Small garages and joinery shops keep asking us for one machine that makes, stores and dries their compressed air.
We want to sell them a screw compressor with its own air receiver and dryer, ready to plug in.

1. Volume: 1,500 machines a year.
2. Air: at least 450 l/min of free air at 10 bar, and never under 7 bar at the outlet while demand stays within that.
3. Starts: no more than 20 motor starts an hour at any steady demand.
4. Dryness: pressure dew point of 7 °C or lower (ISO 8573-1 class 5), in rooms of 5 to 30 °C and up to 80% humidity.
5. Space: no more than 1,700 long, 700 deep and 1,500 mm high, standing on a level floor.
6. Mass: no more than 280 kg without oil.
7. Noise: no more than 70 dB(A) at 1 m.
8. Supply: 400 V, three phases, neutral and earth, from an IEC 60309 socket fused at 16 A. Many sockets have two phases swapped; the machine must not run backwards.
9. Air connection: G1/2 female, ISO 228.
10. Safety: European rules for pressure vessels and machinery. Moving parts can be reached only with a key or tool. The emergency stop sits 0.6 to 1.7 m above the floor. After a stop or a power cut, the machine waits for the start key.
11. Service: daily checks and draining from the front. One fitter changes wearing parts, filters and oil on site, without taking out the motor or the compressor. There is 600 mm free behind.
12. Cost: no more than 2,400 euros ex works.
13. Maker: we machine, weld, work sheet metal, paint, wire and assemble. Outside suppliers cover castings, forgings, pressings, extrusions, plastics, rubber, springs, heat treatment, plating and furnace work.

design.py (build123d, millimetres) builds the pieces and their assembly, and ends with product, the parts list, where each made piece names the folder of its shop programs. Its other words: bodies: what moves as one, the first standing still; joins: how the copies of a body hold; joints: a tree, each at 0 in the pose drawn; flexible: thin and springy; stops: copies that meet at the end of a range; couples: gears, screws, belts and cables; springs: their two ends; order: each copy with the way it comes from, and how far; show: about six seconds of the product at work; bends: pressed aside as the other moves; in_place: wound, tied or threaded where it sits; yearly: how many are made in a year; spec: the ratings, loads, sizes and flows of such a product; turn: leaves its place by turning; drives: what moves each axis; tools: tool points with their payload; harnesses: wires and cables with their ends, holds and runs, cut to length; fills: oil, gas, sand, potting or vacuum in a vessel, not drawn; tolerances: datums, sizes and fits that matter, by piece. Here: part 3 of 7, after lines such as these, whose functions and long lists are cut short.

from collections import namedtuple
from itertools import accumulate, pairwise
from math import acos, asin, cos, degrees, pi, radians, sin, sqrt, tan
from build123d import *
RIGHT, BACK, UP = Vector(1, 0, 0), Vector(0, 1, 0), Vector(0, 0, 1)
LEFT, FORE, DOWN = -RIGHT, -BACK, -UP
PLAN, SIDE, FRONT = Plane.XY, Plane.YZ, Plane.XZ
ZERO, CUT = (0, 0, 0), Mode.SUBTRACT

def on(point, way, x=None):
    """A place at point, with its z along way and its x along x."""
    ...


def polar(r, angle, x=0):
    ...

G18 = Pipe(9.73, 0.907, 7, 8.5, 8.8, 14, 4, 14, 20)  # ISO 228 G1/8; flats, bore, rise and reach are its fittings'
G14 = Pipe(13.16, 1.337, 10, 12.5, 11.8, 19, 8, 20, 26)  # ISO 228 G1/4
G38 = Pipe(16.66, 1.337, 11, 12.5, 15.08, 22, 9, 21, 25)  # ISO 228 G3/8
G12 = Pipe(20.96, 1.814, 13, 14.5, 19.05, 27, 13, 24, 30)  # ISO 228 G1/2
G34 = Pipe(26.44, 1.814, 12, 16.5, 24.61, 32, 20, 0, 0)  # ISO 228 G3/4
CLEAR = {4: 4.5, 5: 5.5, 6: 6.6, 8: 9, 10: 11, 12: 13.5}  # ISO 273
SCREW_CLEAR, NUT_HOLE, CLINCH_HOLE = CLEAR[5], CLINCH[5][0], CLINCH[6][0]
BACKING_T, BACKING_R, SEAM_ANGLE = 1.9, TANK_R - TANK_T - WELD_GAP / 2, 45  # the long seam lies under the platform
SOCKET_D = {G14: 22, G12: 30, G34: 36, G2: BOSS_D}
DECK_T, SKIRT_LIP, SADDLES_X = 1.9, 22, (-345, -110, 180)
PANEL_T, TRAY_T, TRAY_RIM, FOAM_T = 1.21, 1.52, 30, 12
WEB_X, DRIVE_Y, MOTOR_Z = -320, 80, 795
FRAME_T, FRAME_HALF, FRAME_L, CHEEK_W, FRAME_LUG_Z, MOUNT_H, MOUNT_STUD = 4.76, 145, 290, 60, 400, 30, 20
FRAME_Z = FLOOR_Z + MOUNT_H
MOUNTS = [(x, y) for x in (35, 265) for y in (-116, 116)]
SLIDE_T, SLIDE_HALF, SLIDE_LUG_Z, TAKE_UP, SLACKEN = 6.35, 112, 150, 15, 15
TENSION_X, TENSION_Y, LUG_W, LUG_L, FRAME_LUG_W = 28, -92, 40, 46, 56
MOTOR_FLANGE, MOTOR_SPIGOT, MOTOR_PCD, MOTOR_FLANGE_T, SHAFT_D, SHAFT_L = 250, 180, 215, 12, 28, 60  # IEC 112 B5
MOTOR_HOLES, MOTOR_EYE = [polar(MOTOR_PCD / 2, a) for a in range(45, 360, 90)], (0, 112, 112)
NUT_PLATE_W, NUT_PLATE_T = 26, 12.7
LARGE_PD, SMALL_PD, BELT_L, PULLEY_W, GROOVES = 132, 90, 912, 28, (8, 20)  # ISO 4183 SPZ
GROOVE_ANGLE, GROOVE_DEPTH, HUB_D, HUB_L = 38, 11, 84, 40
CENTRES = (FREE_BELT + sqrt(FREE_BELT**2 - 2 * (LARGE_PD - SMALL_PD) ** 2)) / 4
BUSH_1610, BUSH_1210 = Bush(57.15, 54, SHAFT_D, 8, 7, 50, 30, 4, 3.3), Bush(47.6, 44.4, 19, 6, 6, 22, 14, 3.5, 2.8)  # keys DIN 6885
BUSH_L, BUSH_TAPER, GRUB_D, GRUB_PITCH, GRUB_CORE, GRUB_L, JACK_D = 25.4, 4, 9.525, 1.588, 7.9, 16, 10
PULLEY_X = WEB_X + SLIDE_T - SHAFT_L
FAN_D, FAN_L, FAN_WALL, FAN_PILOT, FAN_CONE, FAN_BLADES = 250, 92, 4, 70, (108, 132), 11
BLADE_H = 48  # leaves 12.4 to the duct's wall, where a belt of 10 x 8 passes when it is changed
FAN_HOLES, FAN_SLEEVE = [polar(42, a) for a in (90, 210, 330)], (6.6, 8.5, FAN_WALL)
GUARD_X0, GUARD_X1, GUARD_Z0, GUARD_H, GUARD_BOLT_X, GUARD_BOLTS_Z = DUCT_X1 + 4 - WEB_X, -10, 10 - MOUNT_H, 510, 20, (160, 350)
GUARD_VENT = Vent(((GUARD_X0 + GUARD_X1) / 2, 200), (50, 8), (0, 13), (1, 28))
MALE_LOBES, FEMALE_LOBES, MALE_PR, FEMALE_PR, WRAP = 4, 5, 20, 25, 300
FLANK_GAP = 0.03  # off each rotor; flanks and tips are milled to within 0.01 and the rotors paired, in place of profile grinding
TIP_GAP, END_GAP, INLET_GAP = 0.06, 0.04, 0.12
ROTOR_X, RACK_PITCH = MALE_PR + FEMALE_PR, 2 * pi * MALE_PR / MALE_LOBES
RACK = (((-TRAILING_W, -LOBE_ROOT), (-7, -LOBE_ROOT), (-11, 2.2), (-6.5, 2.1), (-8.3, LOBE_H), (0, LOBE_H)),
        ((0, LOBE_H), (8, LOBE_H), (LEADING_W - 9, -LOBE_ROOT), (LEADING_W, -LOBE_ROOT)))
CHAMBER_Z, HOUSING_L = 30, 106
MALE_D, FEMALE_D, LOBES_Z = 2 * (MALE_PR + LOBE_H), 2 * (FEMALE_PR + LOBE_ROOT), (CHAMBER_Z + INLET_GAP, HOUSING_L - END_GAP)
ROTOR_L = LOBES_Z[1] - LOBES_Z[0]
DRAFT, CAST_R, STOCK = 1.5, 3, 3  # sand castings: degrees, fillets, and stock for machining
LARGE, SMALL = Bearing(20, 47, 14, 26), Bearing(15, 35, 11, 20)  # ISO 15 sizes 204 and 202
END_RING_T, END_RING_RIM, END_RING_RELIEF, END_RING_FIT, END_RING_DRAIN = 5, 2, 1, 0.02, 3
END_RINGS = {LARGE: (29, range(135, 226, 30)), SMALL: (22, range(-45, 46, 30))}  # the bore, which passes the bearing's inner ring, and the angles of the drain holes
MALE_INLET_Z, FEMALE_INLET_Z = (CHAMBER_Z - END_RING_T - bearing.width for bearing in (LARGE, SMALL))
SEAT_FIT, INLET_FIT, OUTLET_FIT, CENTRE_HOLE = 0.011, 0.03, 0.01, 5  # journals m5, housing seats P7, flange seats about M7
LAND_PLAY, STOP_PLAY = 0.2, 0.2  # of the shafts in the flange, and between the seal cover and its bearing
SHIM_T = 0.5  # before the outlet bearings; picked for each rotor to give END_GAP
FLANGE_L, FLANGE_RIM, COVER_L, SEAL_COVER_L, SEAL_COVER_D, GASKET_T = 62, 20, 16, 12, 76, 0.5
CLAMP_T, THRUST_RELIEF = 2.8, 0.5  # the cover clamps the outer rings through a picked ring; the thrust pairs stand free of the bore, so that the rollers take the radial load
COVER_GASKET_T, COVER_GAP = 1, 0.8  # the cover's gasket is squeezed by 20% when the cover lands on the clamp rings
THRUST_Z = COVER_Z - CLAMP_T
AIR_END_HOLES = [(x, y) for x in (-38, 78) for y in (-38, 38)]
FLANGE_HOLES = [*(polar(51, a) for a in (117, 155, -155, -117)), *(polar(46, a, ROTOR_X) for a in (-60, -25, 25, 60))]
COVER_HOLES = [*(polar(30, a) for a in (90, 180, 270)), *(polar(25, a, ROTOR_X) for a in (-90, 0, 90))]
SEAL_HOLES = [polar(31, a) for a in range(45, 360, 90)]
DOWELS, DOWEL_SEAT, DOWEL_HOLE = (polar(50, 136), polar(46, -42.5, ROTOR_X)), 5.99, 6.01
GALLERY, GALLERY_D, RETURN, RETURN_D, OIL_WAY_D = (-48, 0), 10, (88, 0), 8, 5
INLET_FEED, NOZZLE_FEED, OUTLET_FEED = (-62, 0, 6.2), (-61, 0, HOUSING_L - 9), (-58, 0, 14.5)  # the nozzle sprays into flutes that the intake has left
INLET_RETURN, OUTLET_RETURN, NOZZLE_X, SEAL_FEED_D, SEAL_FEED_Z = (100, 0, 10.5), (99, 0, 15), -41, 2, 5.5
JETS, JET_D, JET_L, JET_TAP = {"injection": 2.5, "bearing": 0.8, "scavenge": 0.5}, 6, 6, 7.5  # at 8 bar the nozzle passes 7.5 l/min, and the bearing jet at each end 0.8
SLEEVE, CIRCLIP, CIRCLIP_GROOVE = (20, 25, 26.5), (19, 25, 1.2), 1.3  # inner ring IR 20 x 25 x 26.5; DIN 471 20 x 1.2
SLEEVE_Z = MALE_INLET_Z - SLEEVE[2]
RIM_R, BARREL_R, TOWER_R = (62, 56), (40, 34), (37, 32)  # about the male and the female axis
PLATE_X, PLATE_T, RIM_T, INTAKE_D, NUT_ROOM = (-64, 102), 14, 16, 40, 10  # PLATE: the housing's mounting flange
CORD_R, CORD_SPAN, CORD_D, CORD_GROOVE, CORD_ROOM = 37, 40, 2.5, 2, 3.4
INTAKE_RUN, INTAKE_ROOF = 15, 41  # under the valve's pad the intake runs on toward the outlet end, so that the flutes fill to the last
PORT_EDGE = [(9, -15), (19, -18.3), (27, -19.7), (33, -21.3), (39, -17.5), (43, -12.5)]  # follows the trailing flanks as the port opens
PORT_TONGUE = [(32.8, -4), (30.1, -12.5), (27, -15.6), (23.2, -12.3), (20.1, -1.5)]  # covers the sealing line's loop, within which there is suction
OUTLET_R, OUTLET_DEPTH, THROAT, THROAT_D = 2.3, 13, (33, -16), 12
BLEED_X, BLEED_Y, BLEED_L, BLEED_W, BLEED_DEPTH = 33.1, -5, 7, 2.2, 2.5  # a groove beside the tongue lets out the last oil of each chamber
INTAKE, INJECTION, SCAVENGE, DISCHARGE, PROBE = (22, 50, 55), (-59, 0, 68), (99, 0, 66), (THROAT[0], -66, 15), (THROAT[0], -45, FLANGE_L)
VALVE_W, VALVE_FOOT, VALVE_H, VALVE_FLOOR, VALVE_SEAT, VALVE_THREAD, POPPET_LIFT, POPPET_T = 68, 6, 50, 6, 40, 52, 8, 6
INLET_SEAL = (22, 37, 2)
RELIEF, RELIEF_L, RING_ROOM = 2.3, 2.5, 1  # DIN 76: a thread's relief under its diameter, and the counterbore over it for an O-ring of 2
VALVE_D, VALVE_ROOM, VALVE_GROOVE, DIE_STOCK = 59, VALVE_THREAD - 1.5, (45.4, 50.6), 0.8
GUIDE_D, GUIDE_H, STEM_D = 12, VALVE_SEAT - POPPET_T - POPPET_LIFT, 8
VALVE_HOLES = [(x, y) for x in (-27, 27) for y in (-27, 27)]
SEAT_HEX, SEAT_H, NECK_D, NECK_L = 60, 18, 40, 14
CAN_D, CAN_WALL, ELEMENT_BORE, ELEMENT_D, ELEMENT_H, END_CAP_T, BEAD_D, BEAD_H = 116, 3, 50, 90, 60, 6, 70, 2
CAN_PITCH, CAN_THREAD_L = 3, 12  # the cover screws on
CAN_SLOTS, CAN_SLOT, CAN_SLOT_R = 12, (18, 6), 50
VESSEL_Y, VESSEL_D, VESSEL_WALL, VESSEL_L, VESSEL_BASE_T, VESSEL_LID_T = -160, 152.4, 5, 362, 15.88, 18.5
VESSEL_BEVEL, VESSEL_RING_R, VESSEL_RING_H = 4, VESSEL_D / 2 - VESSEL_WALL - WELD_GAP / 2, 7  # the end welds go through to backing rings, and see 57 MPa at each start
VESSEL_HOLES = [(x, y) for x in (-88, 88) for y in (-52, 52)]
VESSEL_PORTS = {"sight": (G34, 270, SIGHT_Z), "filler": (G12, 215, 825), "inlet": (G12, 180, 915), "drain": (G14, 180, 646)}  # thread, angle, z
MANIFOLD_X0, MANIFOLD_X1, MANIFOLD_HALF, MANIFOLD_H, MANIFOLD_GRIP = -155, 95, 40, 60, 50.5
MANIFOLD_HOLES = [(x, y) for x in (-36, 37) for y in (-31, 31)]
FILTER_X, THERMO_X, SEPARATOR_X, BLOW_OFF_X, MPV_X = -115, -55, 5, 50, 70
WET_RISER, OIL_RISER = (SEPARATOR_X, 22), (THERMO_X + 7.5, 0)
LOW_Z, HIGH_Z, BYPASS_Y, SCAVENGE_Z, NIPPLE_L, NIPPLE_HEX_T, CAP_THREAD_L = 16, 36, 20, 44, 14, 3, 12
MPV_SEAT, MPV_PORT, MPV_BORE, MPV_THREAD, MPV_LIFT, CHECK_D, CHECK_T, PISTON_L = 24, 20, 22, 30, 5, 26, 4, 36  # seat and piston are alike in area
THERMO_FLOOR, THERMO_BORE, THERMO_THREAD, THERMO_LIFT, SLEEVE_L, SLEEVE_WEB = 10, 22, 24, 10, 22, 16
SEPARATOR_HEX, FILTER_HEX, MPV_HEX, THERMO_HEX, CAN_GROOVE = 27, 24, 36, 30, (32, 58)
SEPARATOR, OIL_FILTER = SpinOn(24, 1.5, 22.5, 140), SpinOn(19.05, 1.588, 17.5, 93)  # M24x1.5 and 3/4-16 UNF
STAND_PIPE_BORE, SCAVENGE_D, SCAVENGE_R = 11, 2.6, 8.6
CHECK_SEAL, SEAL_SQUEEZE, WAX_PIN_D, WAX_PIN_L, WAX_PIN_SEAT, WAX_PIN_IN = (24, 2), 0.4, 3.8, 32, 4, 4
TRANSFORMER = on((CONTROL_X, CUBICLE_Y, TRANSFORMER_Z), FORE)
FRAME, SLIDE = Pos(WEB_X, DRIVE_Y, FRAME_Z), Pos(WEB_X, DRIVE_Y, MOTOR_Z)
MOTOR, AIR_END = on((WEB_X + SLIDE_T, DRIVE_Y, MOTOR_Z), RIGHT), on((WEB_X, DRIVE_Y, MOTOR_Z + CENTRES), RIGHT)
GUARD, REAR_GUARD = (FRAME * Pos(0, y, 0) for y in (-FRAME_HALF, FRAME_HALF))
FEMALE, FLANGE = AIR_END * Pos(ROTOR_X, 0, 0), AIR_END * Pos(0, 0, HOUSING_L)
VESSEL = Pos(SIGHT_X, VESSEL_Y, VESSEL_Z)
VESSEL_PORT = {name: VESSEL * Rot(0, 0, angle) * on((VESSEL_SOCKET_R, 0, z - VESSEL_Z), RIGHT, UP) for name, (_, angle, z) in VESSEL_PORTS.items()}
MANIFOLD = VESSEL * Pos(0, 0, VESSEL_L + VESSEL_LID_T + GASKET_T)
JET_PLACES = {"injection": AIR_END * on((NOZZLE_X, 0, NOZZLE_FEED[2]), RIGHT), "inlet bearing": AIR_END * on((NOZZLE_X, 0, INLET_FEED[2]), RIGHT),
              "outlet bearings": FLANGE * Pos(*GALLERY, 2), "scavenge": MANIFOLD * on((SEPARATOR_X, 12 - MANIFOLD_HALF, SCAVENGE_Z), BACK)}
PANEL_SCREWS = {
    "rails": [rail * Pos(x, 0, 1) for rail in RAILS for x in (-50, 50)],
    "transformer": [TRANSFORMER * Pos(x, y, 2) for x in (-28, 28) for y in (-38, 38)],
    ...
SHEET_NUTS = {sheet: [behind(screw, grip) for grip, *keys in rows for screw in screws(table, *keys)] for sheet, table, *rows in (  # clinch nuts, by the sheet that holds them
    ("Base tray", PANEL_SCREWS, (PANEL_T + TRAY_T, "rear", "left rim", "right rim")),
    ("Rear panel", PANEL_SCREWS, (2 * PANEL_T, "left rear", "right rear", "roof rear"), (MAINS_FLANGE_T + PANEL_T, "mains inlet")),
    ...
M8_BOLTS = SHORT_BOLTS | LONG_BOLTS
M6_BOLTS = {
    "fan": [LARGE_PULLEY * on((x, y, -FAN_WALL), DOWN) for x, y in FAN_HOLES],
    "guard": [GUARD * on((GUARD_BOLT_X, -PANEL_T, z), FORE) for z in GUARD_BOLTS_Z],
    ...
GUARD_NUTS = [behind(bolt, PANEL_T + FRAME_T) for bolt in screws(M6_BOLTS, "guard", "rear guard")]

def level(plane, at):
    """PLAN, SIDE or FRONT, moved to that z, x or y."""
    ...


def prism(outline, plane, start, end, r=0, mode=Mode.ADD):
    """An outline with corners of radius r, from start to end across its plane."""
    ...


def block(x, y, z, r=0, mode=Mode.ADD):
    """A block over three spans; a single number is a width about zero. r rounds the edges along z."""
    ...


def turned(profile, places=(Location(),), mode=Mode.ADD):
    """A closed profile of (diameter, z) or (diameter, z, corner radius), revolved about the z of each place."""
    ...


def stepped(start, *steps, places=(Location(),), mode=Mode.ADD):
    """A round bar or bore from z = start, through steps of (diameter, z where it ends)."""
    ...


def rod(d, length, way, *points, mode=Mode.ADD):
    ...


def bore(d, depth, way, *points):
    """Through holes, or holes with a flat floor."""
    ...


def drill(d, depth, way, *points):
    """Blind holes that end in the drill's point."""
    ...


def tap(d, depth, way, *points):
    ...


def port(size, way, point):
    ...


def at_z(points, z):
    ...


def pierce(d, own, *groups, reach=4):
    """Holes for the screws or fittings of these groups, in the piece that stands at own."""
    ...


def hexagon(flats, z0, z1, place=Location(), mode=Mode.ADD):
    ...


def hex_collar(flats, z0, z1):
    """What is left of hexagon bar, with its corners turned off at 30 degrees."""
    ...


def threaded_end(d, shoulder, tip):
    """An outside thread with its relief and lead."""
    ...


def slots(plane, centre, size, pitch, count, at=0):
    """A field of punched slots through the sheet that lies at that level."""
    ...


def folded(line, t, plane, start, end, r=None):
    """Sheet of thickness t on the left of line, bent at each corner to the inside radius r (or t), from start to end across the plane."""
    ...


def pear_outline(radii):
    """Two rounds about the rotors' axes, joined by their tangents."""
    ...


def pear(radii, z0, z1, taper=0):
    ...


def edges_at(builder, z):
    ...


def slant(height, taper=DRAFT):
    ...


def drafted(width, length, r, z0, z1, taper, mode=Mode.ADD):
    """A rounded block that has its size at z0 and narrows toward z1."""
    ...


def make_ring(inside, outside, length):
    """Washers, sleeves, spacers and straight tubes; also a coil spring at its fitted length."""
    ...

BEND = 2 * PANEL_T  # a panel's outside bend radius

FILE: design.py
def make_transformer():
    with BuildPart() as transformer:
        block(72, 90, (0, 2), 4)
        block(78, 60, (2, 42))
        block(50, 56, (42, 62), 8)
        block(54, 20, (62, 76))
        pierce(SCREW_CLEAR, TRANSFORMER, PANEL_SCREWS["transformer"])
    return transformer.part


# ---------------------------------------------------------------- drive
def make_rubber_mount():
    with BuildPart() as mount:
        stepped(-MOUNT_STUD, (8, 0), (40, 2), (37, MOUNT_H - 2), (40, MOUNT_H), (8, MOUNT_H + MOUNT_STUD))
    return mount.part


def make_drive_frame():
    """An upright channel that carries the motor below and the air end above."""
    cheek_h, motor_z = FRAME_LUG_Z - 20, MOTOR_Z - FRAME_Z
    air_end_z, travel = motor_z + CENTRES, TAKE_UP + SLACKEN
    with BuildPart() as frame:
        folded([(CHEEK_W, FRAME_HALF), (-FRAME_T, FRAME_HALF), (-FRAME_T, -FRAME_HALF), (CHEEK_W, -FRAME_HALF)], FRAME_T, PLAN, 18, cheek_h)
        prism([(CHEEK_W - 20, cheek_h), (CHEEK_W, cheek_h - 20), (CHEEK_W, cheek_h)], FRONT, -FRAME_HALF, FRAME_HALF, mode=CUT)
        block((-FRAME_T, 0), 2 * FRAME_HALF - 20, (GUARD_Z0, 18))  # apron that closes the belt guard
        prism([(-58, cheek_h - 30), (98, cheek_h - 30), (98, GUARD_H - 6), (-58, GUARD_H - 6)], SIDE, -FRAME_T, 0, 12)
        folded([(LUG_L, FRAME_LUG_Z), (-FRAME_T, FRAME_LUG_Z), (-FRAME_T, cheek_h - 10)], FRAME_T, FRONT, TENSION_Y + LUG_W / 2 - FRAME_LUG_W, TENSION_Y + LUG_W / 2)
        with BuildSketch(SIDE):
            with Locations((0, motor_z + (SLACKEN - TAKE_UP) / 2)):
                SlotCenterToCenter(travel, 140, rotation=90)
                with Locations(*MOTOR_HOLES):
                    SlotOverall(travel + 12, 12.4, rotation=90)
            with Locations((0, air_end_z)):
                Circle(SEAL_COVER_D / 2 + 0.2)
        extrude(amount=-FRAME_T, mode=CUT)
        pierce(CLEAR[8], FRAME, M8_BOLTS["air end"], reach=6)
        pierce(CLEAR[6], FRAME, GUARD_NUTS, reach=6)
        bore(10.3, FRAME_T, DOWN, (TENSION_X, TENSION_Y, FRAME_LUG_Z))
    return frame.part


def make_front_runner():
    """A gusset with a foot for two rubber mounts, lapped inside the frame's cheek."""
    side, x0, high, low = FRAME_T - FRAME_HALF, 12, 130, 40
    with BuildPart() as runner:
        folded([(side, high), (side, 0), (side + 45, 0)], FRAME_T, SIDE, x0, FRAME_L)
        prism([(CHEEK_W + 15, high), (FRAME_L, low), (FRAME_L, high)], FRONT, side, side + FRAME_T, mode=CUT)
        bore(CLEAR[8], FRAME_T, UP, *at_z(MOUNTS, 0))
    return runner.part


def make_rear_runner():
    front = make_front_runner()
    with BuildPart() as runner:
        mirror(front, FRONT)
    return runner.part


def make_motor_slide():
    with BuildPart() as slide:
        with BuildSketch(SIDE) as plate:
            Rectangle(2 * SLIDE_HALF, 2 * SLIDE_HALF)
            fillet(plate.vertices().sort_by_distance((-SLIDE_HALF, SLIDE_HALF))[1:], 30)
            Circle(MOTOR_SPIGOT / 2 + 0.1, mode=CUT)  # IEC 112 B5
            with Locations(*MOTOR_HOLES):
                Circle(CLEAR[12] / 2, mode=CUT)
        extrude(amount=SLIDE_T)
        folded([(LUG_L, SLIDE_LUG_Z), (0, SLIDE_LUG_Z), (0, SLIDE_HALF)], SLIDE_T, FRONT, TENSION_Y - LUG_W / 2, TENSION_Y + LUG_W / 2, r=8)
        bore(CLEAR[10], SLIDE_T, DOWN, (TENSION_X, TENSION_Y, SLIDE_LUG_Z))
    return slide.part


def make_nut_plate():
    """Takes two bolts behind the motor's flange, so that one spanner slackens the slide from the belts' side."""
    with BuildPart() as plate:
        with BuildSketch():
            SlotArc(Edge.make_circle(MOTOR_PCD / 2, start_angle=45, end_angle=135), NUT_PLATE_W)
        extrude(amount=NUT_PLATE_T, dir=UP)
        bore(12, NUT_PLATE_T, UP, *at_z(MOTOR_HOLES[:2], 0))
    return plate.part


def make_motor_case():
    with BuildPart() as case:
        turned([(0, 0), (170, 0), (170, -4), (MOTOR_SPIGOT, -4), (MOTOR_SPIGOT, 0), (MOTOR_FLANGE, 0), (MOTOR_FLANGE, MOTOR_FLANGE_T), (160, MOTOR_FLANGE_T),
                (160, 36), (186, 48), (186, 250), (220, 250), (220, 315), (185, 335), (0, 335)])
        with BuildSketch(level(PLAN, 55)), PolarLocations(100, 30):
            Rectangle(18, 3.5)
        extrude(amount=195)
        prism([(-52, 135), (52, 135), (52, 240), (-52, 240)], FRONT, 80, 152, 10)  # terminal box
        rod(24, 22, UP, (0, 130, 240))
        rod(26, 22, FORE, MOTOR_EYE)
        bore(8, 16, FORE, MOTOR_EYE)
        with BuildSketch(level(PLAN, 335)), PolarLocations(55, 20):
            Rectangle(55, 6)
        extrude(amount=-4, mode=CUT)
        bore(14.5, MOTOR_FLANGE_T, UP, *at_z(MOTOR_HOLES, 0))
        stepped(0, (30.1, 80), (96, 220), (30.1, 280), mode=CUT)
    return case.part


def keyseat(bush, shaft_end):
    with BuildSketch(level(FRONT, bush.bore / 2 - bush.in_shaft)) as seat, Locations((0, shaft_end + bush.key_z)):
        SlotOverall(bush.key_l, bush.key_w, rotation=90)
    extrude(seat.sketch, amount=-bush.key_h, mode=CUT)


def make_motor_shaft():
    with BuildPart() as shaft:
        stepped(-SHAFT_L, (SHAFT_D, 0), (30, 80.1), (95, 219.9), (30, 279))
        chamfer(shaft.edges().sort_by(Axis.Z)[0], 1)
        keyseat(BUSH_1610, -SHAFT_L)
    return shaft.part


def make_key(bush):
    with BuildPart() as key:
        with BuildSketch(FRONT):
            SlotOverall(bush.key_l, bush.key_w, rotation=90)
        extrude(amount=-bush.key_h)
    return key.part


def taper_d(bush, z):
    return bush.big - 2 * z * tan(radians(BUSH_TAPER))


def grub_holes(bush):
    return [(side * bush.circle / 2, 0, 0) for side in (-1, 1)]


def jacking_hole(bush):
    """Threaded in the bush and blind in the hub: a screw in it drives the two apart."""
    return (*polar(bush.circle / 2, 125), 0)


def wedge(datum_d, depth):
    """An SPZ section as (diameter, z): 8.5 wide on the datum, which lies 2 under the rim."""
    return [(datum_d + 2 * rise, side * (4.25 + rise * tan(radians(GROOVE_ANGLE / 2)))) for rise, side in ((2, -1), (2, 1), (2 - depth, 1), (2 - depth, -1))]


def pulley_blank(datum_d, bush, length=PULLEY_W):
    rod(datum_d + 4, PULLEY_W, UP, ZERO)
    turned(wedge(datum_d, GROOVE_DEPTH), [Pos(0, 0, z) for z in GROOVES], CUT)
    turned([(0, 0), (bush.big, 0), (taper_d(bush, length), length), (0, length)], mode=CUT)
    bore(GRUB_D, length, UP, *grub_holes(bush))  # 3/8 BSW, tapped before the taper is bored
    drill(JACK_D, GRUB_L - 2, UP, jacking_hole(bush))


def make_motor_pulley():
    with BuildPart() as pulley:
        rod(HUB_D, HUB_L, UP, ZERO)
        pulley_blank(LARGE_PD, BUSH_1610, HUB_L)  # taper hub 1610
        bore(FAN_PILOT, 2, UP, ZERO)
        tap(6, 13, UP, *at_z(FAN_HOLES, 0))
    return pulley.part


def make_rotor_pulley():
    with BuildPart() as pulley:
        pulley_blank(SMALL_PD, BUSH_1210)  # taper hub 1210
    return pulley.part

def make_taper_bush(bush):
    with BuildPart() as sleeve:
        turned([(bush.bore, 0), (bush.big, 0), (taper_d(bush, BUSH_L), BUSH_L), (bush.bore, BUSH_L)])
        block(bush.key_w, (0, bush.bore / 2 + bush.in_hub), (0, BUSH_L), mode=CUT)
        block(1.5, (-bush.big, 0), (0, BUSH_L), mode=CUT)
        bore(GRUB_D, GRUB_L + 2, UP, *grub_holes(bush))
        bore(GRUB_D, BUSH_L, UP, jacking_hole(bush))
    return sleeve.part


def make_belt():
    lean = degrees(asin((LARGE_PD - SMALL_PD) / 2 / CENTRES))
    with BuildPart() as belt:
        with BuildLine() as loop:
            large = CenterArc((0, 0), LARGE_PD / 2, 180 - lean, 180 + 2 * lean)
            small = CenterArc((0, CENTRES), SMALL_PD / 2, lean, 180 - 2 * lean)
            Line(large @ 1, small @ 0)
            Line(small @ 1, large @ 0)
        with BuildSketch(FRONT.rotated((0, 0, 180 - lean))):
            Polygon(*((d / 2, z) for d, z in wedge(LARGE_PD, 8)), align=None)
        sweep(path=loop.wire())
    return belt.part


def make_fan():
    """Open radial wheel with backward-curved blades, on a cone that reaches through the duct's eye."""
    (hub_d, cone_d), disc = FAN_CONE, FAN_WALL - FAN_L
    camber = [polar(86, 0), polar(104, -13), polar(FAN_D / 2 - 3, -24)]
    with BuildPart() as blade:
        for z, thick in ((disc, 3), (disc + BLADE_H, 1.8)):
            with BuildSketch(level(PLAN, z)):
                SlotArc(Edge.make_three_point_arc(*camber), thick)
        loft(ruled=True)
    with BuildPart() as fan:
        turned([(64.6, 1.5), (FAN_PILOT - 0.2, 1.5), (FAN_PILOT - 0.2, -0.8, 0.8), (FAN_PILOT + 2.6, -0.8, 0.8), (FAN_PILOT + 4.4, 0), (hub_d, 0, 5),
                (cone_d, disc, 3), (FAN_D, disc), (FAN_D - 0.2, -FAN_L), (cone_d - 7, -FAN_L, 7), (hub_d - 7, -FAN_WALL, 2), (65, -FAN_WALL)])
        with PolarLocations(0, FAN_BLADES):
            add(blade.part)
        fillet([edge for edge in edges_at(fan, disc) if edge.length < FAN_D], 1.2)
        bore(FAN_SLEEVE[1] + 0.2, FAN_WALL, DOWN, *at_z(FAN_HOLES, 0))
    return fan.part


def guard_wall(y):
    """The tab that lies on the frame's cheek, and the slots through which the fan draws its air."""
    block((GUARD_X1, GUARD_BOLT_X + 12), (y, y + PANEL_T), (GUARD_BOLTS_Z[0] - 20, GUARD_BOLTS_Z[1] + 20))
    slots(FRONT, *GUARD_VENT)


def make_belt_guard():
    """The guard's front, which comes off forward for tensioning and changing the belts."""
    top = GUARD_H + PANEL_T
    with BuildPart() as guard:
        folded([(20, top), (-PANEL_T, top), (-PANEL_T, GUARD_Z0)], PANEL_T, SIDE, GUARD_X0, GUARD_X1)
        guard_wall(-PANEL_T)
        pierce(CLEAR[6], GUARD, M6_BOLTS["guard"])
        pierce(SCREW_CLEAR, GUARD, PANEL_SCREWS["guard"])
    return guard.part


def make_rear_belt_guard():
    """The guard's back and top, which stay on the frame."""
    skirt_x, skirt_z, front = GUARD_X1 + BEND, FRAME_LUG_Z - 20, -2 * FRAME_HALF
    with BuildPart() as guard:
        folded([(PANEL_T, GUARD_Z0), (PANEL_T, GUARD_H), (front, GUARD_H), (front, GUARD_H - 24)], PANEL_T, SIDE, GUARD_X0, GUARD_X1)
        for span in ((front + 4, front + 90), (-50, -4)):  # skirts on both sides of the air end
            folded([(skirt_x, skirt_z), (skirt_x, GUARD_H), (GUARD_X0, GUARD_H)], PANEL_T, FRONT, *span)
        guard_wall(0)
        pierce(CLEAR[6], REAR_GUARD, M6_BOLTS["rear guard"])
        pierce(NUT_HOLE, REAR_GUARD, SHEET_NUTS["Rear belt guard"])
    return guard.part


# ---------------------------------------------------------------- air end
def lobes(count, pitch_r, side):
    """The rotor's body: the rack, less the flank gap, rolled on its pitch circle and twisted. side: 1 for the male, -1 for the female."""
    flanks = []
    for points, steps in zip(RACK, (48, 24)):
        curve, flank = Edge.make_bezier(*points), []
        for k in range(steps + 1):
            way = curve % (k / steps)
            p = curve @ (k / steps) + way.cross(UP) * side * FLANK_GAP
            contact = -p.Y * way.Y / way.X
            flank.append(Vector(side * pitch_r + p.Y, contact).rotate(Axis.Z, side * degrees((p.X - contact) / pitch_r)))
        flanks.append(flank)
    start = LOBES_Z[0]
    with BuildSketch(level(PLAN, start)) as section:
        with BuildLine():
            for k in range(count):
                for flank in flanks:
                    Spline(*(p.rotate(Axis.Z, 360 * k / count) for p in flank))
        make_face()
    add(Solid.extrude_linear_with_rotation(section.sketch.face(), (0, 0, start), UP * ROTOR_L, -side * WRAP * MALE_LOBES / count))


def shim_z(bearing):
    return THRUST_Z - 3 * bearing.width - SHIM_T


def journals(bearing, inlet_z, nut_w):
    """Steps from the inlet seat on: seats m5 with grinding reliefs at both shoulders, and the lock nut's thread."""
    seat, relief, inlet, outlet = bearing.bore + SEAT_FIT, bearing.bore - 0.6, inlet_z + bearing.width, shim_z(bearing)
    return [(seat, inlet - 2), (relief, inlet), (bearing.shoulder, outlet), (relief, outlet + 2), (seat, THRUST_Z - 1.5), (bearing.bore - 1.6, THRUST_Z + 0.5), (bearing.bore, THRUST_Z + nut_w + 2)]


def rotor_shaft(start, *steps):
    with BuildPart(mode=Mode.PRIVATE) as shaft:
        stepped(start, *steps)
        chamfer([shaft.edges().sort_by(Axis.Z)[k] for k in (0, -1)], 0.8)
        turned([(0, 0), (CENTRE_HOLE, 0), (0, CENTRE_HOLE * sqrt(3) / 2)], [on(UP * start, UP), on(UP * steps[-1][1], DOWN)], CUT)
    return shaft.part


def male_shaft():
    """Shaft end 19, still without its keyseat; a groove to DIN 471 before the sleeve; thread M20x1."""
    groove = [(LARGE.bore + SEAT_FIT, SLEEVE_Z - CIRCLIP_GROOVE), (CIRCLIP[0], SLEEVE_Z)]
    return rotor_shaft(PULLEY_X - WEB_X, (BUSH_1210.bore + SEAT_FIT, SLEEVE_Z - 4.5), *groove, *journals(LARGE, MALE_INLET_Z, 6))


def female_shaft():
    """Thread M15x1."""
    return rotor_shaft(FEMALE_INLET_Z - 1, *journals(SMALL, FEMALE_INLET_Z, 5))


def make_male_rotor():
    with BuildPart() as rotor:
        add(male_shaft())
        keyseat(BUSH_1210, PULLEY_X - WEB_X)
        lobes(MALE_LOBES, MALE_PR, 1)
    return rotor.part


def make_female_rotor():
    with BuildPart() as rotor:
        add(female_shaft())
        lobes(FEMALE_LOBES, FEMALE_PR, -1)
    return rotor.part


def outward(mouth):
    return RIGHT if mouth[0] > 0 else LEFT


def oil_way(mouth, end):
    """A plugged cross drilling through a gallery, as far as x = end."""
    bore(9, 8, outward(mouth), mouth)
    tap(8, 10, -outward(mouth), mouth)
    drill(OIL_WAY_D, abs(mouth[0] - end), -outward(mouth), mouth)


def jet_seat(own, name):
    """The thread for a jet, in the oil way of the piece that stands at own."""
    stepped(-2 * JET_L, (JET_D, JET_TAP), places=[own.inverse() * JET_PLACES[name]], mode=CUT)


def housing_outside():
    """The rotor housing as the sand forms it. It is parted through both axes, at y = 0."""
    (x0, x1), half, top, reach = PLATE_X, INTAKE[1], INTAKE[1] + STOCK, 80
    barrel = pear_outline(BARREL_R)
    with BuildPart(mode=Mode.PRIVATE) as outlines:
        prism([(x0, 0), (x0 + slant(half), -half), (x1 - slant(half), -half), (x1, 0), (x1 - slant(top), top + 1), (x0 + slant(top), top + 1)], PLAN, -10, HOUSING_L / 2, 12)
        pear(RIM_R, HOUSING_L / 2, HOUSING_L + 10)
    with BuildSketch(mode=Mode.PRIVATE) as ribs:  # for the oil gallery and the scavenge port
        with Locations(Pos((INJECTION[0] + SCAVENGE[0]) / 2, 0) * Rot(0, 0, 90)):
            Circle((SCAVENGE[0] - INJECTION[0]) / 2 + 0.6 * STOCK)
        Rectangle(4 * reach, 30, mode=Mode.INTERSECT)
    with BuildPart(mode=Mode.PRIVATE) as casting:
        with BuildSketch() as waist:
            add([barrel, ribs.sketch])
            with Locations((INTAKE[0], 0)):
                Trapezoid(VALVE_W + 10, top, 90 - DRAFT, align=(Align.CENTER, Align.MIN))
            fillet([v for v in waist.vertices() if all(v.distance_to(smooth) > 0.01 for smooth in barrel.vertices())], CAST_R + 1)
        extrude(amount=HOUSING_L)
        for z0, z1 in ((-STOCK - 1, PLATE_T + 1), (HOUSING_L - RIM_T - 1, HOUSING_L + STOCK + 1)):
            lean = slant(reach)
            prism([(0, z0), (reach, z0 + lean), (reach, z1 - lean), (0, z1), (-reach, z1 - lean), (-reach, z0 + lean)], SIDE, -reach, 2 * reach)
        fillet([edge for edge in casting.edges() if edge.is_interior and abs((edge % 0.5).Z) < 0.5], CAST_R)
        add(outlines.part, mode=Mode.INTERSECT)
    return casting.part


def housing_core():
    """The sand core, with a print at both ends and one through the intake."""
    floor, end, width = CHAMBER_Z + STOCK, HOUSING_L + 30, INTAKE_D + 2
    with BuildPart(mode=Mode.PRIVATE) as plenum:
        drafted(width, width + INTAKE_RUN, INTAKE_D / 2, 6, INTAKE_ROOF, DRAFT)
        fillet(plenum.edges().group_by(Axis.Z)[-1], CAST_R)
    with BuildPart(mode=Mode.PRIVATE) as core:
        for x, chamber, seat, start in ((0, MALE_D, LARGE.outside, -30), (ROTOR_X, FEMALE_D, SMALL.outside, FEMALE_INLET_Z)):
            chamber, seat = chamber - 2 * STOCK, seat - 2 * STOCK
            turned([(0, start), (seat, start + 1, CAST_R), (seat, floor, CAST_R), (chamber, floor, CAST_R), (chamber, end - 1), (0, end)], [Pos(x, 0)])
        turned([(0, -40), (INTAKE_D, -40), (INTAKE_D - 2 * slant(65), 25), (0, 25)], [on(INTAKE, BACK)])
        add(on((INTAKE[0], 0, INTAKE[2] + INTAKE_RUN / 2), BACK) * plenum.part)
    return core.part


def make_rotor_housing():
    with BuildPart() as housing:
        add(housing_outside())
        add(housing_core(), mode=CUT)
        block(300, 300, (0, HOUSING_L), mode=Mode.INTERSECT)
        block(300, (INTAKE[1], 100), (0, HOUSING_L - RIM_T), mode=CUT)
        stepped(0, (LARGE.outside - INLET_FIT, CHAMBER_Z), (MALE_D + 2 * TIP_GAP, HOUSING_L), mode=CUT)
        stepped(FEMALE_INLET_Z - 3, (SMALL.outside - 6, FEMALE_INLET_Z), (SMALL.outside - INLET_FIT, CHAMBER_Z), (FEMALE_D + 2 * TIP_GAP, HOUSING_L), places=[Pos(ROTOR_X, 0)], mode=CUT)
        tap(6, 12, FORE, *((INTAKE[0] + x, INTAKE[1], INTAKE[2] + z) for x, z in VALVE_HOLES))
        tap(8, PLATE_T + 1, UP, *at_z(AIR_END_HOLES, 0))
        tap(5, 9, UP, *at_z(SEAL_HOLES, 0))
        tap(8, RIM_T + 5, DOWN, *at_z(FLANGE_HOLES, HOUSING_L))
        bore(DOWEL_SEAT, 9, DOWN, *at_z(DOWELS, HOUSING_L))
        drill(5.8, 10, DOWN, *at_z(DOWELS, HOUSING_L))
        for d, gallery, mouth in ((GALLERY_D, GALLERY, INLET_FEED), (RETURN_D, RETURN, INLET_RETURN)):
            drill(d, HOUSING_L - mouth[2] - 3, DOWN, (*gallery, HOUSING_L))
        for size, way, point, spot_face in ((G38, RIGHT, INJECTION, 26), (G18, LEFT, SCAVENGE, 18)):
            bore(spot_face, STOCK, -way, point)
            port(size, way, point)
        oil_way(INLET_FEED, -19)
        oil_way(NOZZLE_FEED, -30)
        jet_seat(AIR_END, "injection")
        jet_seat(AIR_END, "inlet bearing")
        oil_way(INLET_RETURN, ROTOR_X + 8)
    return housing.part


def make_end_ring(bearing):
    """The chamber's wall over the flutes' roots, pressed in flush with its floor. The inlet bearing's oil leaves through holes where the flutes are open to the intake."""
    (hole, drains), outside, relief = END_RINGS[bearing], bearing.outside + END_RING_FIT, bearing.outside - 2 * END_RING_RIM
    with BuildPart() as ring:
        rod(outside, END_RING_T, UP, ZERO)
        chamfer(ring.edges().sort_by(Axis.Z)[0], 0.5)
        stepped(0, (relief, END_RING_RELIEF), (hole, END_RING_T), mode=CUT)
        bore(END_RING_DRAIN, END_RING_T, UP, *at_z([polar((relief - END_RING_DRAIN - 0.5) / 2, a) for a in drains], 0))
    return ring.part


def seat_z(bearing):
    """The flange's shoulder for a roller bearing and the thrust pair behind it."""
    return THRUST_Z - HOUSING_L - 3 * bearing.width


def flange_casting():
    """The discharge flange as cast, parted at its joint face. The bearing bores are pockets of green sand."""
    lug_l, lug_y = 50, DISCHARGE[1] - STOCK - 1

    def with_lug(radii, width, end, z0):
        body = pear_outline(radii)
        with BuildSketch(level(PLAN, z0)) as section:
            add(body)
            with Locations((DISCHARGE[0], end + lug_l / 2)):
                Rectangle(width, lug_l)
            fillet([v for v in section.vertices() if all(v.distance_to(smooth) > 0.01 for smooth in body.vertices())], CAST_R)
        sides = extrude(section.sketch, amount=FLANGE_L + STOCK - z0, dir=UP).faces().sort_by(Axis.Z)[1:-1]
        draft(sides, level(PLAN, z0), DRAFT)

    with BuildPart(mode=Mode.PRIVATE) as outline:
        with_lug(RIM_R, 52, lug_y, -STOCK)
    with BuildPart(mode=Mode.PRIVATE) as casting:
        with_lug([r + slant(FLANGE_L) for r in TOWER_R], 32, lug_y - 8, 0)
        block(300, 300, (-STOCK, FLANGE_RIM + STOCK / 2))
        fillet(casting.edges(Select.NEW), CAST_R)
        add(outline.part, mode=Mode.INTERSECT)
        for bearing, x in ((LARGE, 0), (SMALL, ROTOR_X)):
            d, floor, top = bearing.outside - 2 * STOCK, seat_z(bearing), FLANGE_L + STOCK
            turned([(0, floor), (d - 2 * slant(top - floor, 2), floor, CAST_R), (d, top), (0, top)], [Pos(x, 0)], CUT)
    return casting.part


def make_discharge_flange():
    with BuildPart() as flange:
        add(flange_casting())
        block(300, (DISCHARGE[1], 100), (0, FLANGE_L), mode=Mode.INTERSECT)
        for bearing, x in ((LARGE, 0), (SMALL, ROTOR_X)):
            seat = seat_z(bearing)
            stepped(0, (bearing.shoulder + LAND_PLAY, OUTLET_FEED[2] + 0.5), (bearing.outside - 6, seat), (bearing.outside - OUTLET_FIT, seat + bearing.width),
                    (bearing.outside + THRUST_RELIEF, FLANGE_L), places=[Pos(x, 0)], mode=CUT)
        prism(PORT_EDGE + PORT_TONGUE, PLAN, 0, OUTLET_DEPTH, OUTLET_R, CUT)
        with BuildSketch(), Locations((BLEED_X, BLEED_Y)):
            SlotCenterToCenter(BLEED_L, BLEED_W, rotation=90)
        extrude(amount=BLEED_DEPTH, mode=CUT)
        port(G12, BACK, DISCHARGE)
        drill(THROAT_D, THROAT[1] - DISCHARGE[1], BACK, DISCHARGE)
        bore(G18.d, G18.depth, DOWN, PROBE)
        bore(G18.core, PROBE[2] - DISCHARGE[2] - 1, DOWN, PROBE)
        with BuildSketch(), Locations((CORD_SPAN / 2, 0)):
            SlotCenterToCenter(CORD_SPAN, 2 * CORD_R + CORD_ROOM)
            SlotCenterToCenter(CORD_SPAN, 2 * CORD_R - CORD_ROOM, mode=CUT)
        extrude(amount=CORD_GROOVE, mode=CUT)
        bore(GALLERY_D + 5, 1.2, UP, *at_z((GALLERY, RETURN), 0))
        drill(OIL_WAY_D, 14, UP, *at_z((GALLERY, RETURN), 0))
        jet_seat(FLANGE, "outlet bearings")
        oil_way(OUTLET_FEED, -17)
        oil_way(OUTLET_RETURN, ROTOR_X + 13)
        stepped(0, (CLEAR[8], FLANGE_RIM), (15, FLANGE_RIM + STOCK), places=[Pos(x, y) for x, y in FLANGE_HOLES], mode=CUT)
        bore(DOWEL_HOLE, FLANGE_RIM + STOCK, UP, *at_z(DOWELS, 0))
        tap(6, 11, DOWN, *at_z(COVER_HOLES, FLANGE_L))
    return flange.part


def make_flange_o_ring():
    """As it lies in its oval groove."""
    with BuildPart() as ring:
        with BuildLine() as groove:
            male, female = CenterArc((0, 0), CORD_R, 90, 180), CenterArc((CORD_SPAN, 0), CORD_R, -90, 180)
            Line(male @ 1, female @ 0)
            Line(female @ 1, male @ 0)
        with BuildSketch(SIDE), Locations((CORD_R, 0)):
            Circle(CORD_D / 2)
        sweep(path=groove.wire())
    return ring.part


def lock_nut_room(depth):
    """The room over both lock nuts, through which oil passes from one bearing set to the other."""
    bore(LARGE.outside - 6, depth, UP, ZERO)
    bore(SMALL.outside - 5, depth, UP, (ROTOR_X, 0, 0))
    block((0, ROTOR_X), 14, (0, depth), mode=CUT)


def cover_casting():
    with BuildPart(mode=Mode.PRIVATE) as casting:
        pear(TOWER_R, -STOCK, COVER_L + STOCK / 2, DRAFT)
        fillet(casting.edges().group_by(Axis.Z)[-1], CAST_R / 2)
    return casting.part


def make_outlet_cover():
    with BuildPart() as cover:
        add(cover_casting())
        split(bisect_by=PLAN)
        lock_nut_room(NUT_ROOM)
        stepped(0, (CLEAR[6], COVER_L), (12, COVER_L + STOCK), places=[Pos(x, y) for x, y in COVER_HOLES], mode=CUT)
    return cover.part


def make_outlet_gasket():
    with BuildPart() as gasket:
        pear(TOWER_R, 0, COVER_GASKET_T)
        lock_nut_room(COVER_GASKET_T)
        for bearing, x in ((LARGE, 0), (SMALL, ROTOR_X)):
            bore(bearing.outside + THRUST_RELIEF, COVER_GASKET_T, UP, (x, 0, 0))
        bore(CLEAR[6], COVER_GASKET_T, UP, *at_z(COVER_HOLES, 0))
    return gasket.part


SEAL_Z = -9  # the floor of the shaft seal's seat


def make_seal_cover():
    """Its spigot stops the inlet bearing; a groove and a hole in it lead oil from the housing's jet to seal and rollers."""
    outer, spigot = -SEAL_COVER_L - GASKET_T, LARGE.outside - INLET_FIT - 0.05
    with BuildPart() as cover:
        stepped(outer, (SEAL_COVER_D, -GASKET_T), (spigot, SEAL_FEED_Z - 1.5), (spigot - 2, SEAL_FEED_Z + 1.5), (spigot, MALE_INLET_Z - STOP_PLAY))
        chamfer([cover.edges().sort_by(Axis.Z)[k] for k in (0, -1)], 0.8)
        turned([(0, outer), (27, outer), (27, SEAL_Z), (40, SEAL_Z), (40, -1), (41, 0.5), (41, MALE_INLET_Z), (0, MALE_INLET_Z)], mode=CUT)  # DIN 3760 seat 40 H8
        bore(CLEAR[5], SEAL_COVER_L, UP, *at_z(SEAL_HOLES, outer))
        bore(SEAL_FEED_D, spigot / 2, BACK, (0, 0, SEAL_FEED_Z))
    return cover.part


def make_seal_gasket():
    with BuildPart() as gasket:
        rod(SEAL_COVER_D, GASKET_T, DOWN, ZERO)
        bore(LARGE.outside + 0.5, GASKET_T, DOWN, ZERO)
        bore(CLEAR[5], GASKET_T, DOWN, *at_z(SEAL_HOLES, 0))
    return gasket.part


def make_shaft_seal():
    with BuildPart() as seal:
        turned([(27, 0), (40, 0), (40, 7), (37, 7), (37, 2), (30, 2), (29, 6), (25, 6), (25, 4.5)])
    return seal.part


def race_d(bearing):
    return bearing.bore + 0.32 * (bearing.outside - bearing.bore)


def make_inner_ring(bearing):
    return make_ring(bearing.bore, race_d(bearing), bearing.width)


def make_outer_ring(bearing):
    return make_ring(race_d(bearing) + 0.06, bearing.outside, bearing.width)


def make_shim(bearing):
    return make_ring(bearing.bore + 0.1, bearing.shoulder, SHIM_T)


def make_clamp_ring(bearing):
    return make_ring(bearing.outside - 7, bearing.outside, CLAMP_T)


def make_lock_nut(d, outside, width):
    with BuildPart() as nut:
        turned([(d, 0), (outside - 6, 0), (outside, 1.5), (outside, width), (d, width)])
        with BuildSketch(), PolarLocations(outside / 2, 4):
            Rectangle(4, 4)
        extrude(amount=width, mode=CUT)
    return nut.part


# ---------------------------------------------------------------- inlet valve and air filter
def valve_casting():
    """The inlet valve's body as it leaves the die, which is parted at its foot."""
    top, mouth = VALVE_H + DIE_STOCK, VALVE_ROOM - 2 * DIE_STOCK
    with BuildPart(mode=Mode.PRIVATE) as casting:
        drafted(VALVE_W, VALVE_W, 7, -DIE_STOCK, VALVE_FOOT, DRAFT)
        turned([(0, 0), (VALVE_W - 3, 0), (VALVE_W - 3, VALVE_FOOT), (VALVE_D + 2 * slant(top - VALVE_FOOT, 1), VALVE_FOOT, 1.5), (VALVE_D, top, 1.5), (0, top)])
        turned([(0, GUIDE_H + DIE_STOCK), (GUIDE_D, GUIDE_H + DIE_STOCK), (GUIDE_D + 2 * slant(GUIDE_H - VALVE_FLOOR), VALVE_FLOOR, 0.8),
                (mouth - 2 * slant(top - VALVE_FLOOR), VALVE_FLOOR, 2), (mouth, top), (0, top)], mode=CUT)
        for d, places in ((11, [polar(15, a) for a in range(0, 360, 60)]), (CLEAR[6], VALVE_HOLES)):
            turned([(0, -DIE_STOCK), (d, -DIE_STOCK), (d + 2 * slant(VALVE_FOOT + DIE_STOCK, 3), VALVE_FOOT), (0, VALVE_FOOT)], [Pos(x, y) for x, y in places], CUT)
        turned([(0, -DIE_STOCK), (STEM_D - 2.5, -DIE_STOCK), (STEM_D - 1.2, GUIDE_H + DIE_STOCK), (0, GUIDE_H + DIE_STOCK)], mode=CUT)
    return casting.part


def make_inlet_valve_body():
    mouth, relief = VALVE_H - RELIEF_L, VALVE_SEAT - 1
    with BuildPart() as body:
        add(valve_casting())
        block(100, 100, (0, VALVE_H), mode=Mode.INTERSECT)
        stepped(0, (STEM_D, GUIDE_H), (GUIDE_D + 4, relief - 3), (VALVE_THREAD + 0.4, relief), (VALVE_THREAD, mouth), (VALVE_THREAD + RING_ROOM, VALVE_H), mode=CUT)
        add(make_ring(*VALVE_GROOVE, 1.6), mode=CUT)  # groove for an O-ring 46 x 2
    return body.part


def make_inlet_poppet():
    """z = 0 is the face of its seal, which is stretched over the button into a groove."""
    neck, _, seal_t = INLET_SEAL
    with BuildPart() as poppet:
        stepped(-32, (STEM_D - 0.1, -POPPET_T), (38, -seal_t), (neck, 0), (neck + 5, 2))
        chamfer([poppet.edges().sort_by(Axis.Z)[k] for k in (0, -1)], 0.8)
    return poppet.part


def make_inlet_seat():
    with BuildPart() as seat:
        hex_collar(SEAT_HEX, 0, SEAT_H)
        threaded_end(VALVE_THREAD, 0, VALVE_SEAT - VALVE_H)
        threaded_end(NECK_D, SEAT_H, SEAT_H + NECK_L)
        stepped(VALVE_SEAT - VALVE_H, (30, SEAT_H + NECK_L), mode=CUT)
        port(G18, FORE, (0, SEAT_HEX / 2, SEAT_H / 2))  # blow-off
        bore(3, 20, FORE, (0, SEAT_HEX / 2, SEAT_H / 2))
    return seat.part


def make_filter_base():
    """z = 0 is the floor that the element stands on; the cover presses its foam end cap onto a bead."""
    low = -NECK_L - CAN_WALL
    with BuildPart() as base:
        turned([(NECK_D, low), (NECK_D + 6, low), (NECK_D + 6.6, -CAN_WALL, 1.5), (CAN_D + 6, -CAN_WALL), (CAN_D + 6, 0), (CAN_D, 0, 1),
                (CAN_D, CAN_THREAD_L - 1), (CAN_D - 2, CAN_THREAD_L), (CAN_D - 6, CAN_THREAD_L),
                (CAN_D - 6.4, 0, 1.5), (BEAD_D + 2.2, 0, 0.8), (BEAD_D + 1.8, BEAD_H, 0.8), (BEAD_D - 1.8, BEAD_H, 0.8), (BEAD_D - 2.2, 0, 0.8),
                (ELEMENT_BORE - 1, 0, 0.8), (ELEMENT_BORE - 1.4, END_CAP_T), (45, END_CAP_T), (44.6, 0, 1.2), (32, 0), (32.2, -CAN_WALL), (NECK_D, -CAN_WALL, 1)])
    return base.part


def make_filter_cover():
    top = ELEMENT_H + CAN_WALL
    with BuildPart() as cover:
        turned([(CAN_D + 9, 0), (CAN_D + 8.6, CAN_THREAD_L, 1), (CAN_D + 5.4, CAN_THREAD_L + 3, 3), (CAN_D + 2, top, 5.5), (0, top),
                (0, ELEMENT_H), (CAN_D - 4, ELEMENT_H, 2.5), (CAN_D, CAN_THREAD_L + 1), (CAN_D, 1), (CAN_D + 2, 0)])
        with BuildSketch(level(PLAN, top)), PolarLocations(CAN_SLOT_R, CAN_SLOTS):
            SlotOverall(*CAN_SLOT, rotation=90)
        extrude(amount=-CAN_WALL, mode=CUT)
    return cover.part


def make_filter_element():
    with BuildPart() as element:
        prism([polar(44 if k % 2 else 30, 6 * k) for k in range(60)], PLAN, END_CAP_T, ELEMENT_H - END_CAP_T)
        bore(ELEMENT_BORE, ELEMENT_H, UP, ZERO)
        rod(ELEMENT_D, END_CAP_T, DOWN, UP * ELEMENT_H)
    return element.part


# ---------------------------------------------------------------- oil vessel and manifold
def make_vessel_shell():
    with BuildPart() as shell:
        rod(VESSEL_D, VESSEL_L, UP, ZERO)
        chamfer(shell.edges().filter_by(GeomType.CIRCLE), VESSEL_BEVEL)
        bore(VESSEL_D - 2 * VESSEL_WALL, VESSEL_L, UP, ZERO)
        for name, (size, _, _) in VESSEL_PORTS.items():
            pierce(SOCKET_D[size], VESSEL, [VESSEL_PORT[name]], reach=25)
    return shell.part


def make_vessel_ring():
    return make_ring(2 * (VESSEL_RING_R - BACKING_T), 2 * VESSEL_RING_R, VESSEL_RING_H)


def make_vessel_base():
    with BuildPart() as base:
        block(204, VESSEL_D + 14, (-VESSEL_BASE_T, 0), 30)
        bore(CLEAR[8], VESSEL_BASE_T, DOWN, *at_z(VESSEL_HOLES, 0))
    return base.part


def make_vessel_lid():
    with BuildPart() as lid:
        rod(VESSEL_D + 10, VESSEL_LID_T, UP, ZERO)
        bore(12, VESSEL_LID_T, UP, (*WET_RISER, 0))
        stepped(0, (12.2, 8), (8, VESSEL_LID_T), places=[Pos(*OIL_RISER)], mode=CUT)
        tap(8, 11, DOWN, *at_z(MANIFOLD_HOLES, VESSEL_LID_T))
    return lid.part


def make_vessel_baffle():
    """Hangs from the lid before the inlet and turns the stream along the wall."""
    with BuildPart() as baffle:
        folded([(-57, 36), (-57, -24), (-32, -50)], DECK_T, PLAN, -130, 0)
    return baffle.part


def make_sight_glass():
    with BuildPart() as glass:
        rod(G34.d, G34.stud, DOWN, ZERO)
        hexagon(G34.flats, 0, 10)
        rod(30, 16, UP, ZERO)
        stepped(-G34.stud, (G34.bore, 8), mode=CUT)
        bore(18, 4, DOWN, (0, 0, 16))
    return glass.part


def make_manifold_gasket():
    with BuildPart() as gasket:
        block(132, 2 * MANIFOLD_HALF, (0, GASKET_T), 10)
        bore(CLEAR[8], GASKET_T, UP, *at_z([*MANIFOLD_HOLES, OIL_RISER], 0))
        bore(13, GASKET_T, UP, (*WET_RISER, 0))
    return gasket.part

def make_manifold():
    top, side, cap_end, nipple_end = MANIFOLD_H, MANIFOLD_HALF, MANIFOLD_H - CAP_THREAD_L - 1, MANIFOLD_H - NIPPLE_L - 1
    with BuildPart() as manifold:
        block((MANIFOLD_X0, MANIFOLD_X1), 2 * side, (0, top))
        add([Pos(x, 0, top - 5) * make_ring(*CAN_GROOVE, 5) for x in (FILTER_X, SEPARATOR_X)], mode=CUT)
        stepped(0, (CLEAR[8], MANIFOLD_GRIP), (14, top), places=[Pos(x, y) for x, y in MANIFOLD_HOLES], mode=CUT)
        # air: up to the separator, down its middle, across to the minimum-pressure valve and out
        bore(12, top, UP, (*WET_RISER, 0))
        port(G12, FORE, (SEPARATOR_X, side, HIGH_Z))
        stepped(8, (14, nipple_end - 3), (SEPARATOR.core, nipple_end), (SEPARATOR.d, top), places=[Pos(SEPARATOR_X, 0)], mode=CUT)
        port(G14, LEFT, (MANIFOLD_X1, 0, LOW_Z - 2))
        drill(10.5, MANIFOLD_X1 - SEPARATOR_X, LEFT, (MANIFOLD_X1, 0, LOW_Z - 2))
        stepped(8, (MPV_PORT, MPV_SEAT), (MPV_THREAD - 1.5, cap_end), (MPV_THREAD, top - RELIEF_L), (MPV_THREAD + RING_ROOM, top), places=[Pos(MPV_X, 0)], mode=CUT)
        port(G12, FORE, (MPV_X, side, HIGH_Z))
        bore(G12.core, side - 8, FORE, (MPV_X, side, HIGH_Z))
        for x, z in ((SEPARATOR_X, SCAVENGE_Z), (BLOW_OFF_X, LOW_Z)):
            port(G18, BACK, (x, -side, z))
            bore(OIL_WAY_D, side - 2, BACK, (x, -side, z))
        jet_seat(MANIFOLD, "scavenge")
        # oil: up to the thermostat, through the cooler or past it, to the filter and out
        drill(8, THERMO_FLOOR + 0.5, UP, (*OIL_RISER, 0))
        stepped(THERMO_FLOOR, (THERMO_BORE, cap_end - 3), (THERMO_THREAD - 1.5, cap_end), (THERMO_THREAD, top - RELIEF_L), (THERMO_THREAD + RING_ROOM, top), places=[Pos(THERMO_X, 0)], mode=CUT)
        bore(WAX_PIN_SEAT, WAX_PIN_IN, DOWN, (THERMO_X, 0, THERMO_FLOOR))
        port(G38, BACK, (THERMO_X, -side, LOW_Z))
        bore(8, side, BACK, (THERMO_X, -side, LOW_Z))
        port(G14, FORE, (THERMO_X, side, HIGH_Z))
        bore(8, side, FORE, (THERMO_X, side, HIGH_Z))
        port(G38, RIGHT, (MANIFOLD_X0, BYPASS_Y, HIGH_Z))
        drill(10.5, THERMO_X - MANIFOLD_X0, RIGHT, (MANIFOLD_X0, BYPASS_Y, HIGH_Z))
        drill(9, top - HIGH_Z, DOWN, (FILTER_X, BYPASS_Y + 1, top))
        stepped(10, (14, nipple_end - 3), (OIL_FILTER.core, nipple_end), (OIL_FILTER.d, top), places=[Pos(FILTER_X, 0)], mode=CUT)
        port(G38, BACK, (FILTER_X, -side, LOW_Z))
        bore(8, side, BACK, (FILTER_X, -side, LOW_Z))
    return manifold.part


def double_nipple(d, flats):
    hexagon(flats, 0, NIPPLE_HEX_T)
    threaded_end(d, 0, -NIPPLE_L)
    threaded_end(d, NIPPLE_HEX_T, NIPPLE_HEX_T + NIPPLE_L)


def make_separator_nipple():
    """M24x1.5; dry air goes down the stand pipe, and caught oil down the small hole beside it."""
    with BuildPart() as nipple:
        stepped(-26, (13.95, 0), (14, 42))
        chamfer([nipple.edges().sort_by(Axis.Z)[k] for k in (0, -1)], 0.5)
        double_nipple(SEPARATOR.d, SEPARATOR_HEX)
        stepped(-26, (STAND_PIPE_BORE, 42), mode=CUT)
        bore(SCAVENGE_D, 2 * NIPPLE_L + NIPPLE_HEX_T, UP, (SCAVENGE_R, 0, -NIPPLE_L))
    return nipple.part


def make_filter_nipple():
    """3/4-16 UNF."""
    with BuildPart() as nipple:
        double_nipple(OIL_FILTER.d, FILTER_HEX)
        stepped(-NIPPLE_L, (12, NIPPLE_HEX_T + NIPPLE_L), mode=CUT)
    return nipple.part


JET_LEAD, JET_SLOT = 0.6, (1.2, 1.6)


def make_jet(name):
    """Meters the oil; it is screwed into its oil way, and comes out for cleaning."""
    with BuildPart() as jet:
        rod(JET_D, JET_L, UP, ZERO)
        chamfer(jet.edges().filter_by(GeomType.CIRCLE), JET_LEAD)
        drill(3, JET_L - 2.5, UP, ZERO)
        bore(JETS[name], JET_L, UP, ZERO)
        block(JET_SLOT[0], JET_D, (0, JET_SLOT[1]), mode=CUT)
    return jet.part


def make_spin_on(size):
    with BuildPart() as can:
        turned([(0, 4), (62, 4), (62, 0), (71, 0), (71, 2), (78, 2), (78, 8), (76, 8), (76, size.height), (0, size.height)])
        fillet(can.edges().sort_by(Axis.Z)[-1], 9)
        stepped(4, (size.d, 18), (66, size.height - 8), mode=CUT)
        bore(6, 14, UP, *((*polar(23, a), 4) for a in range(0, 360, 60)))
    return can.part
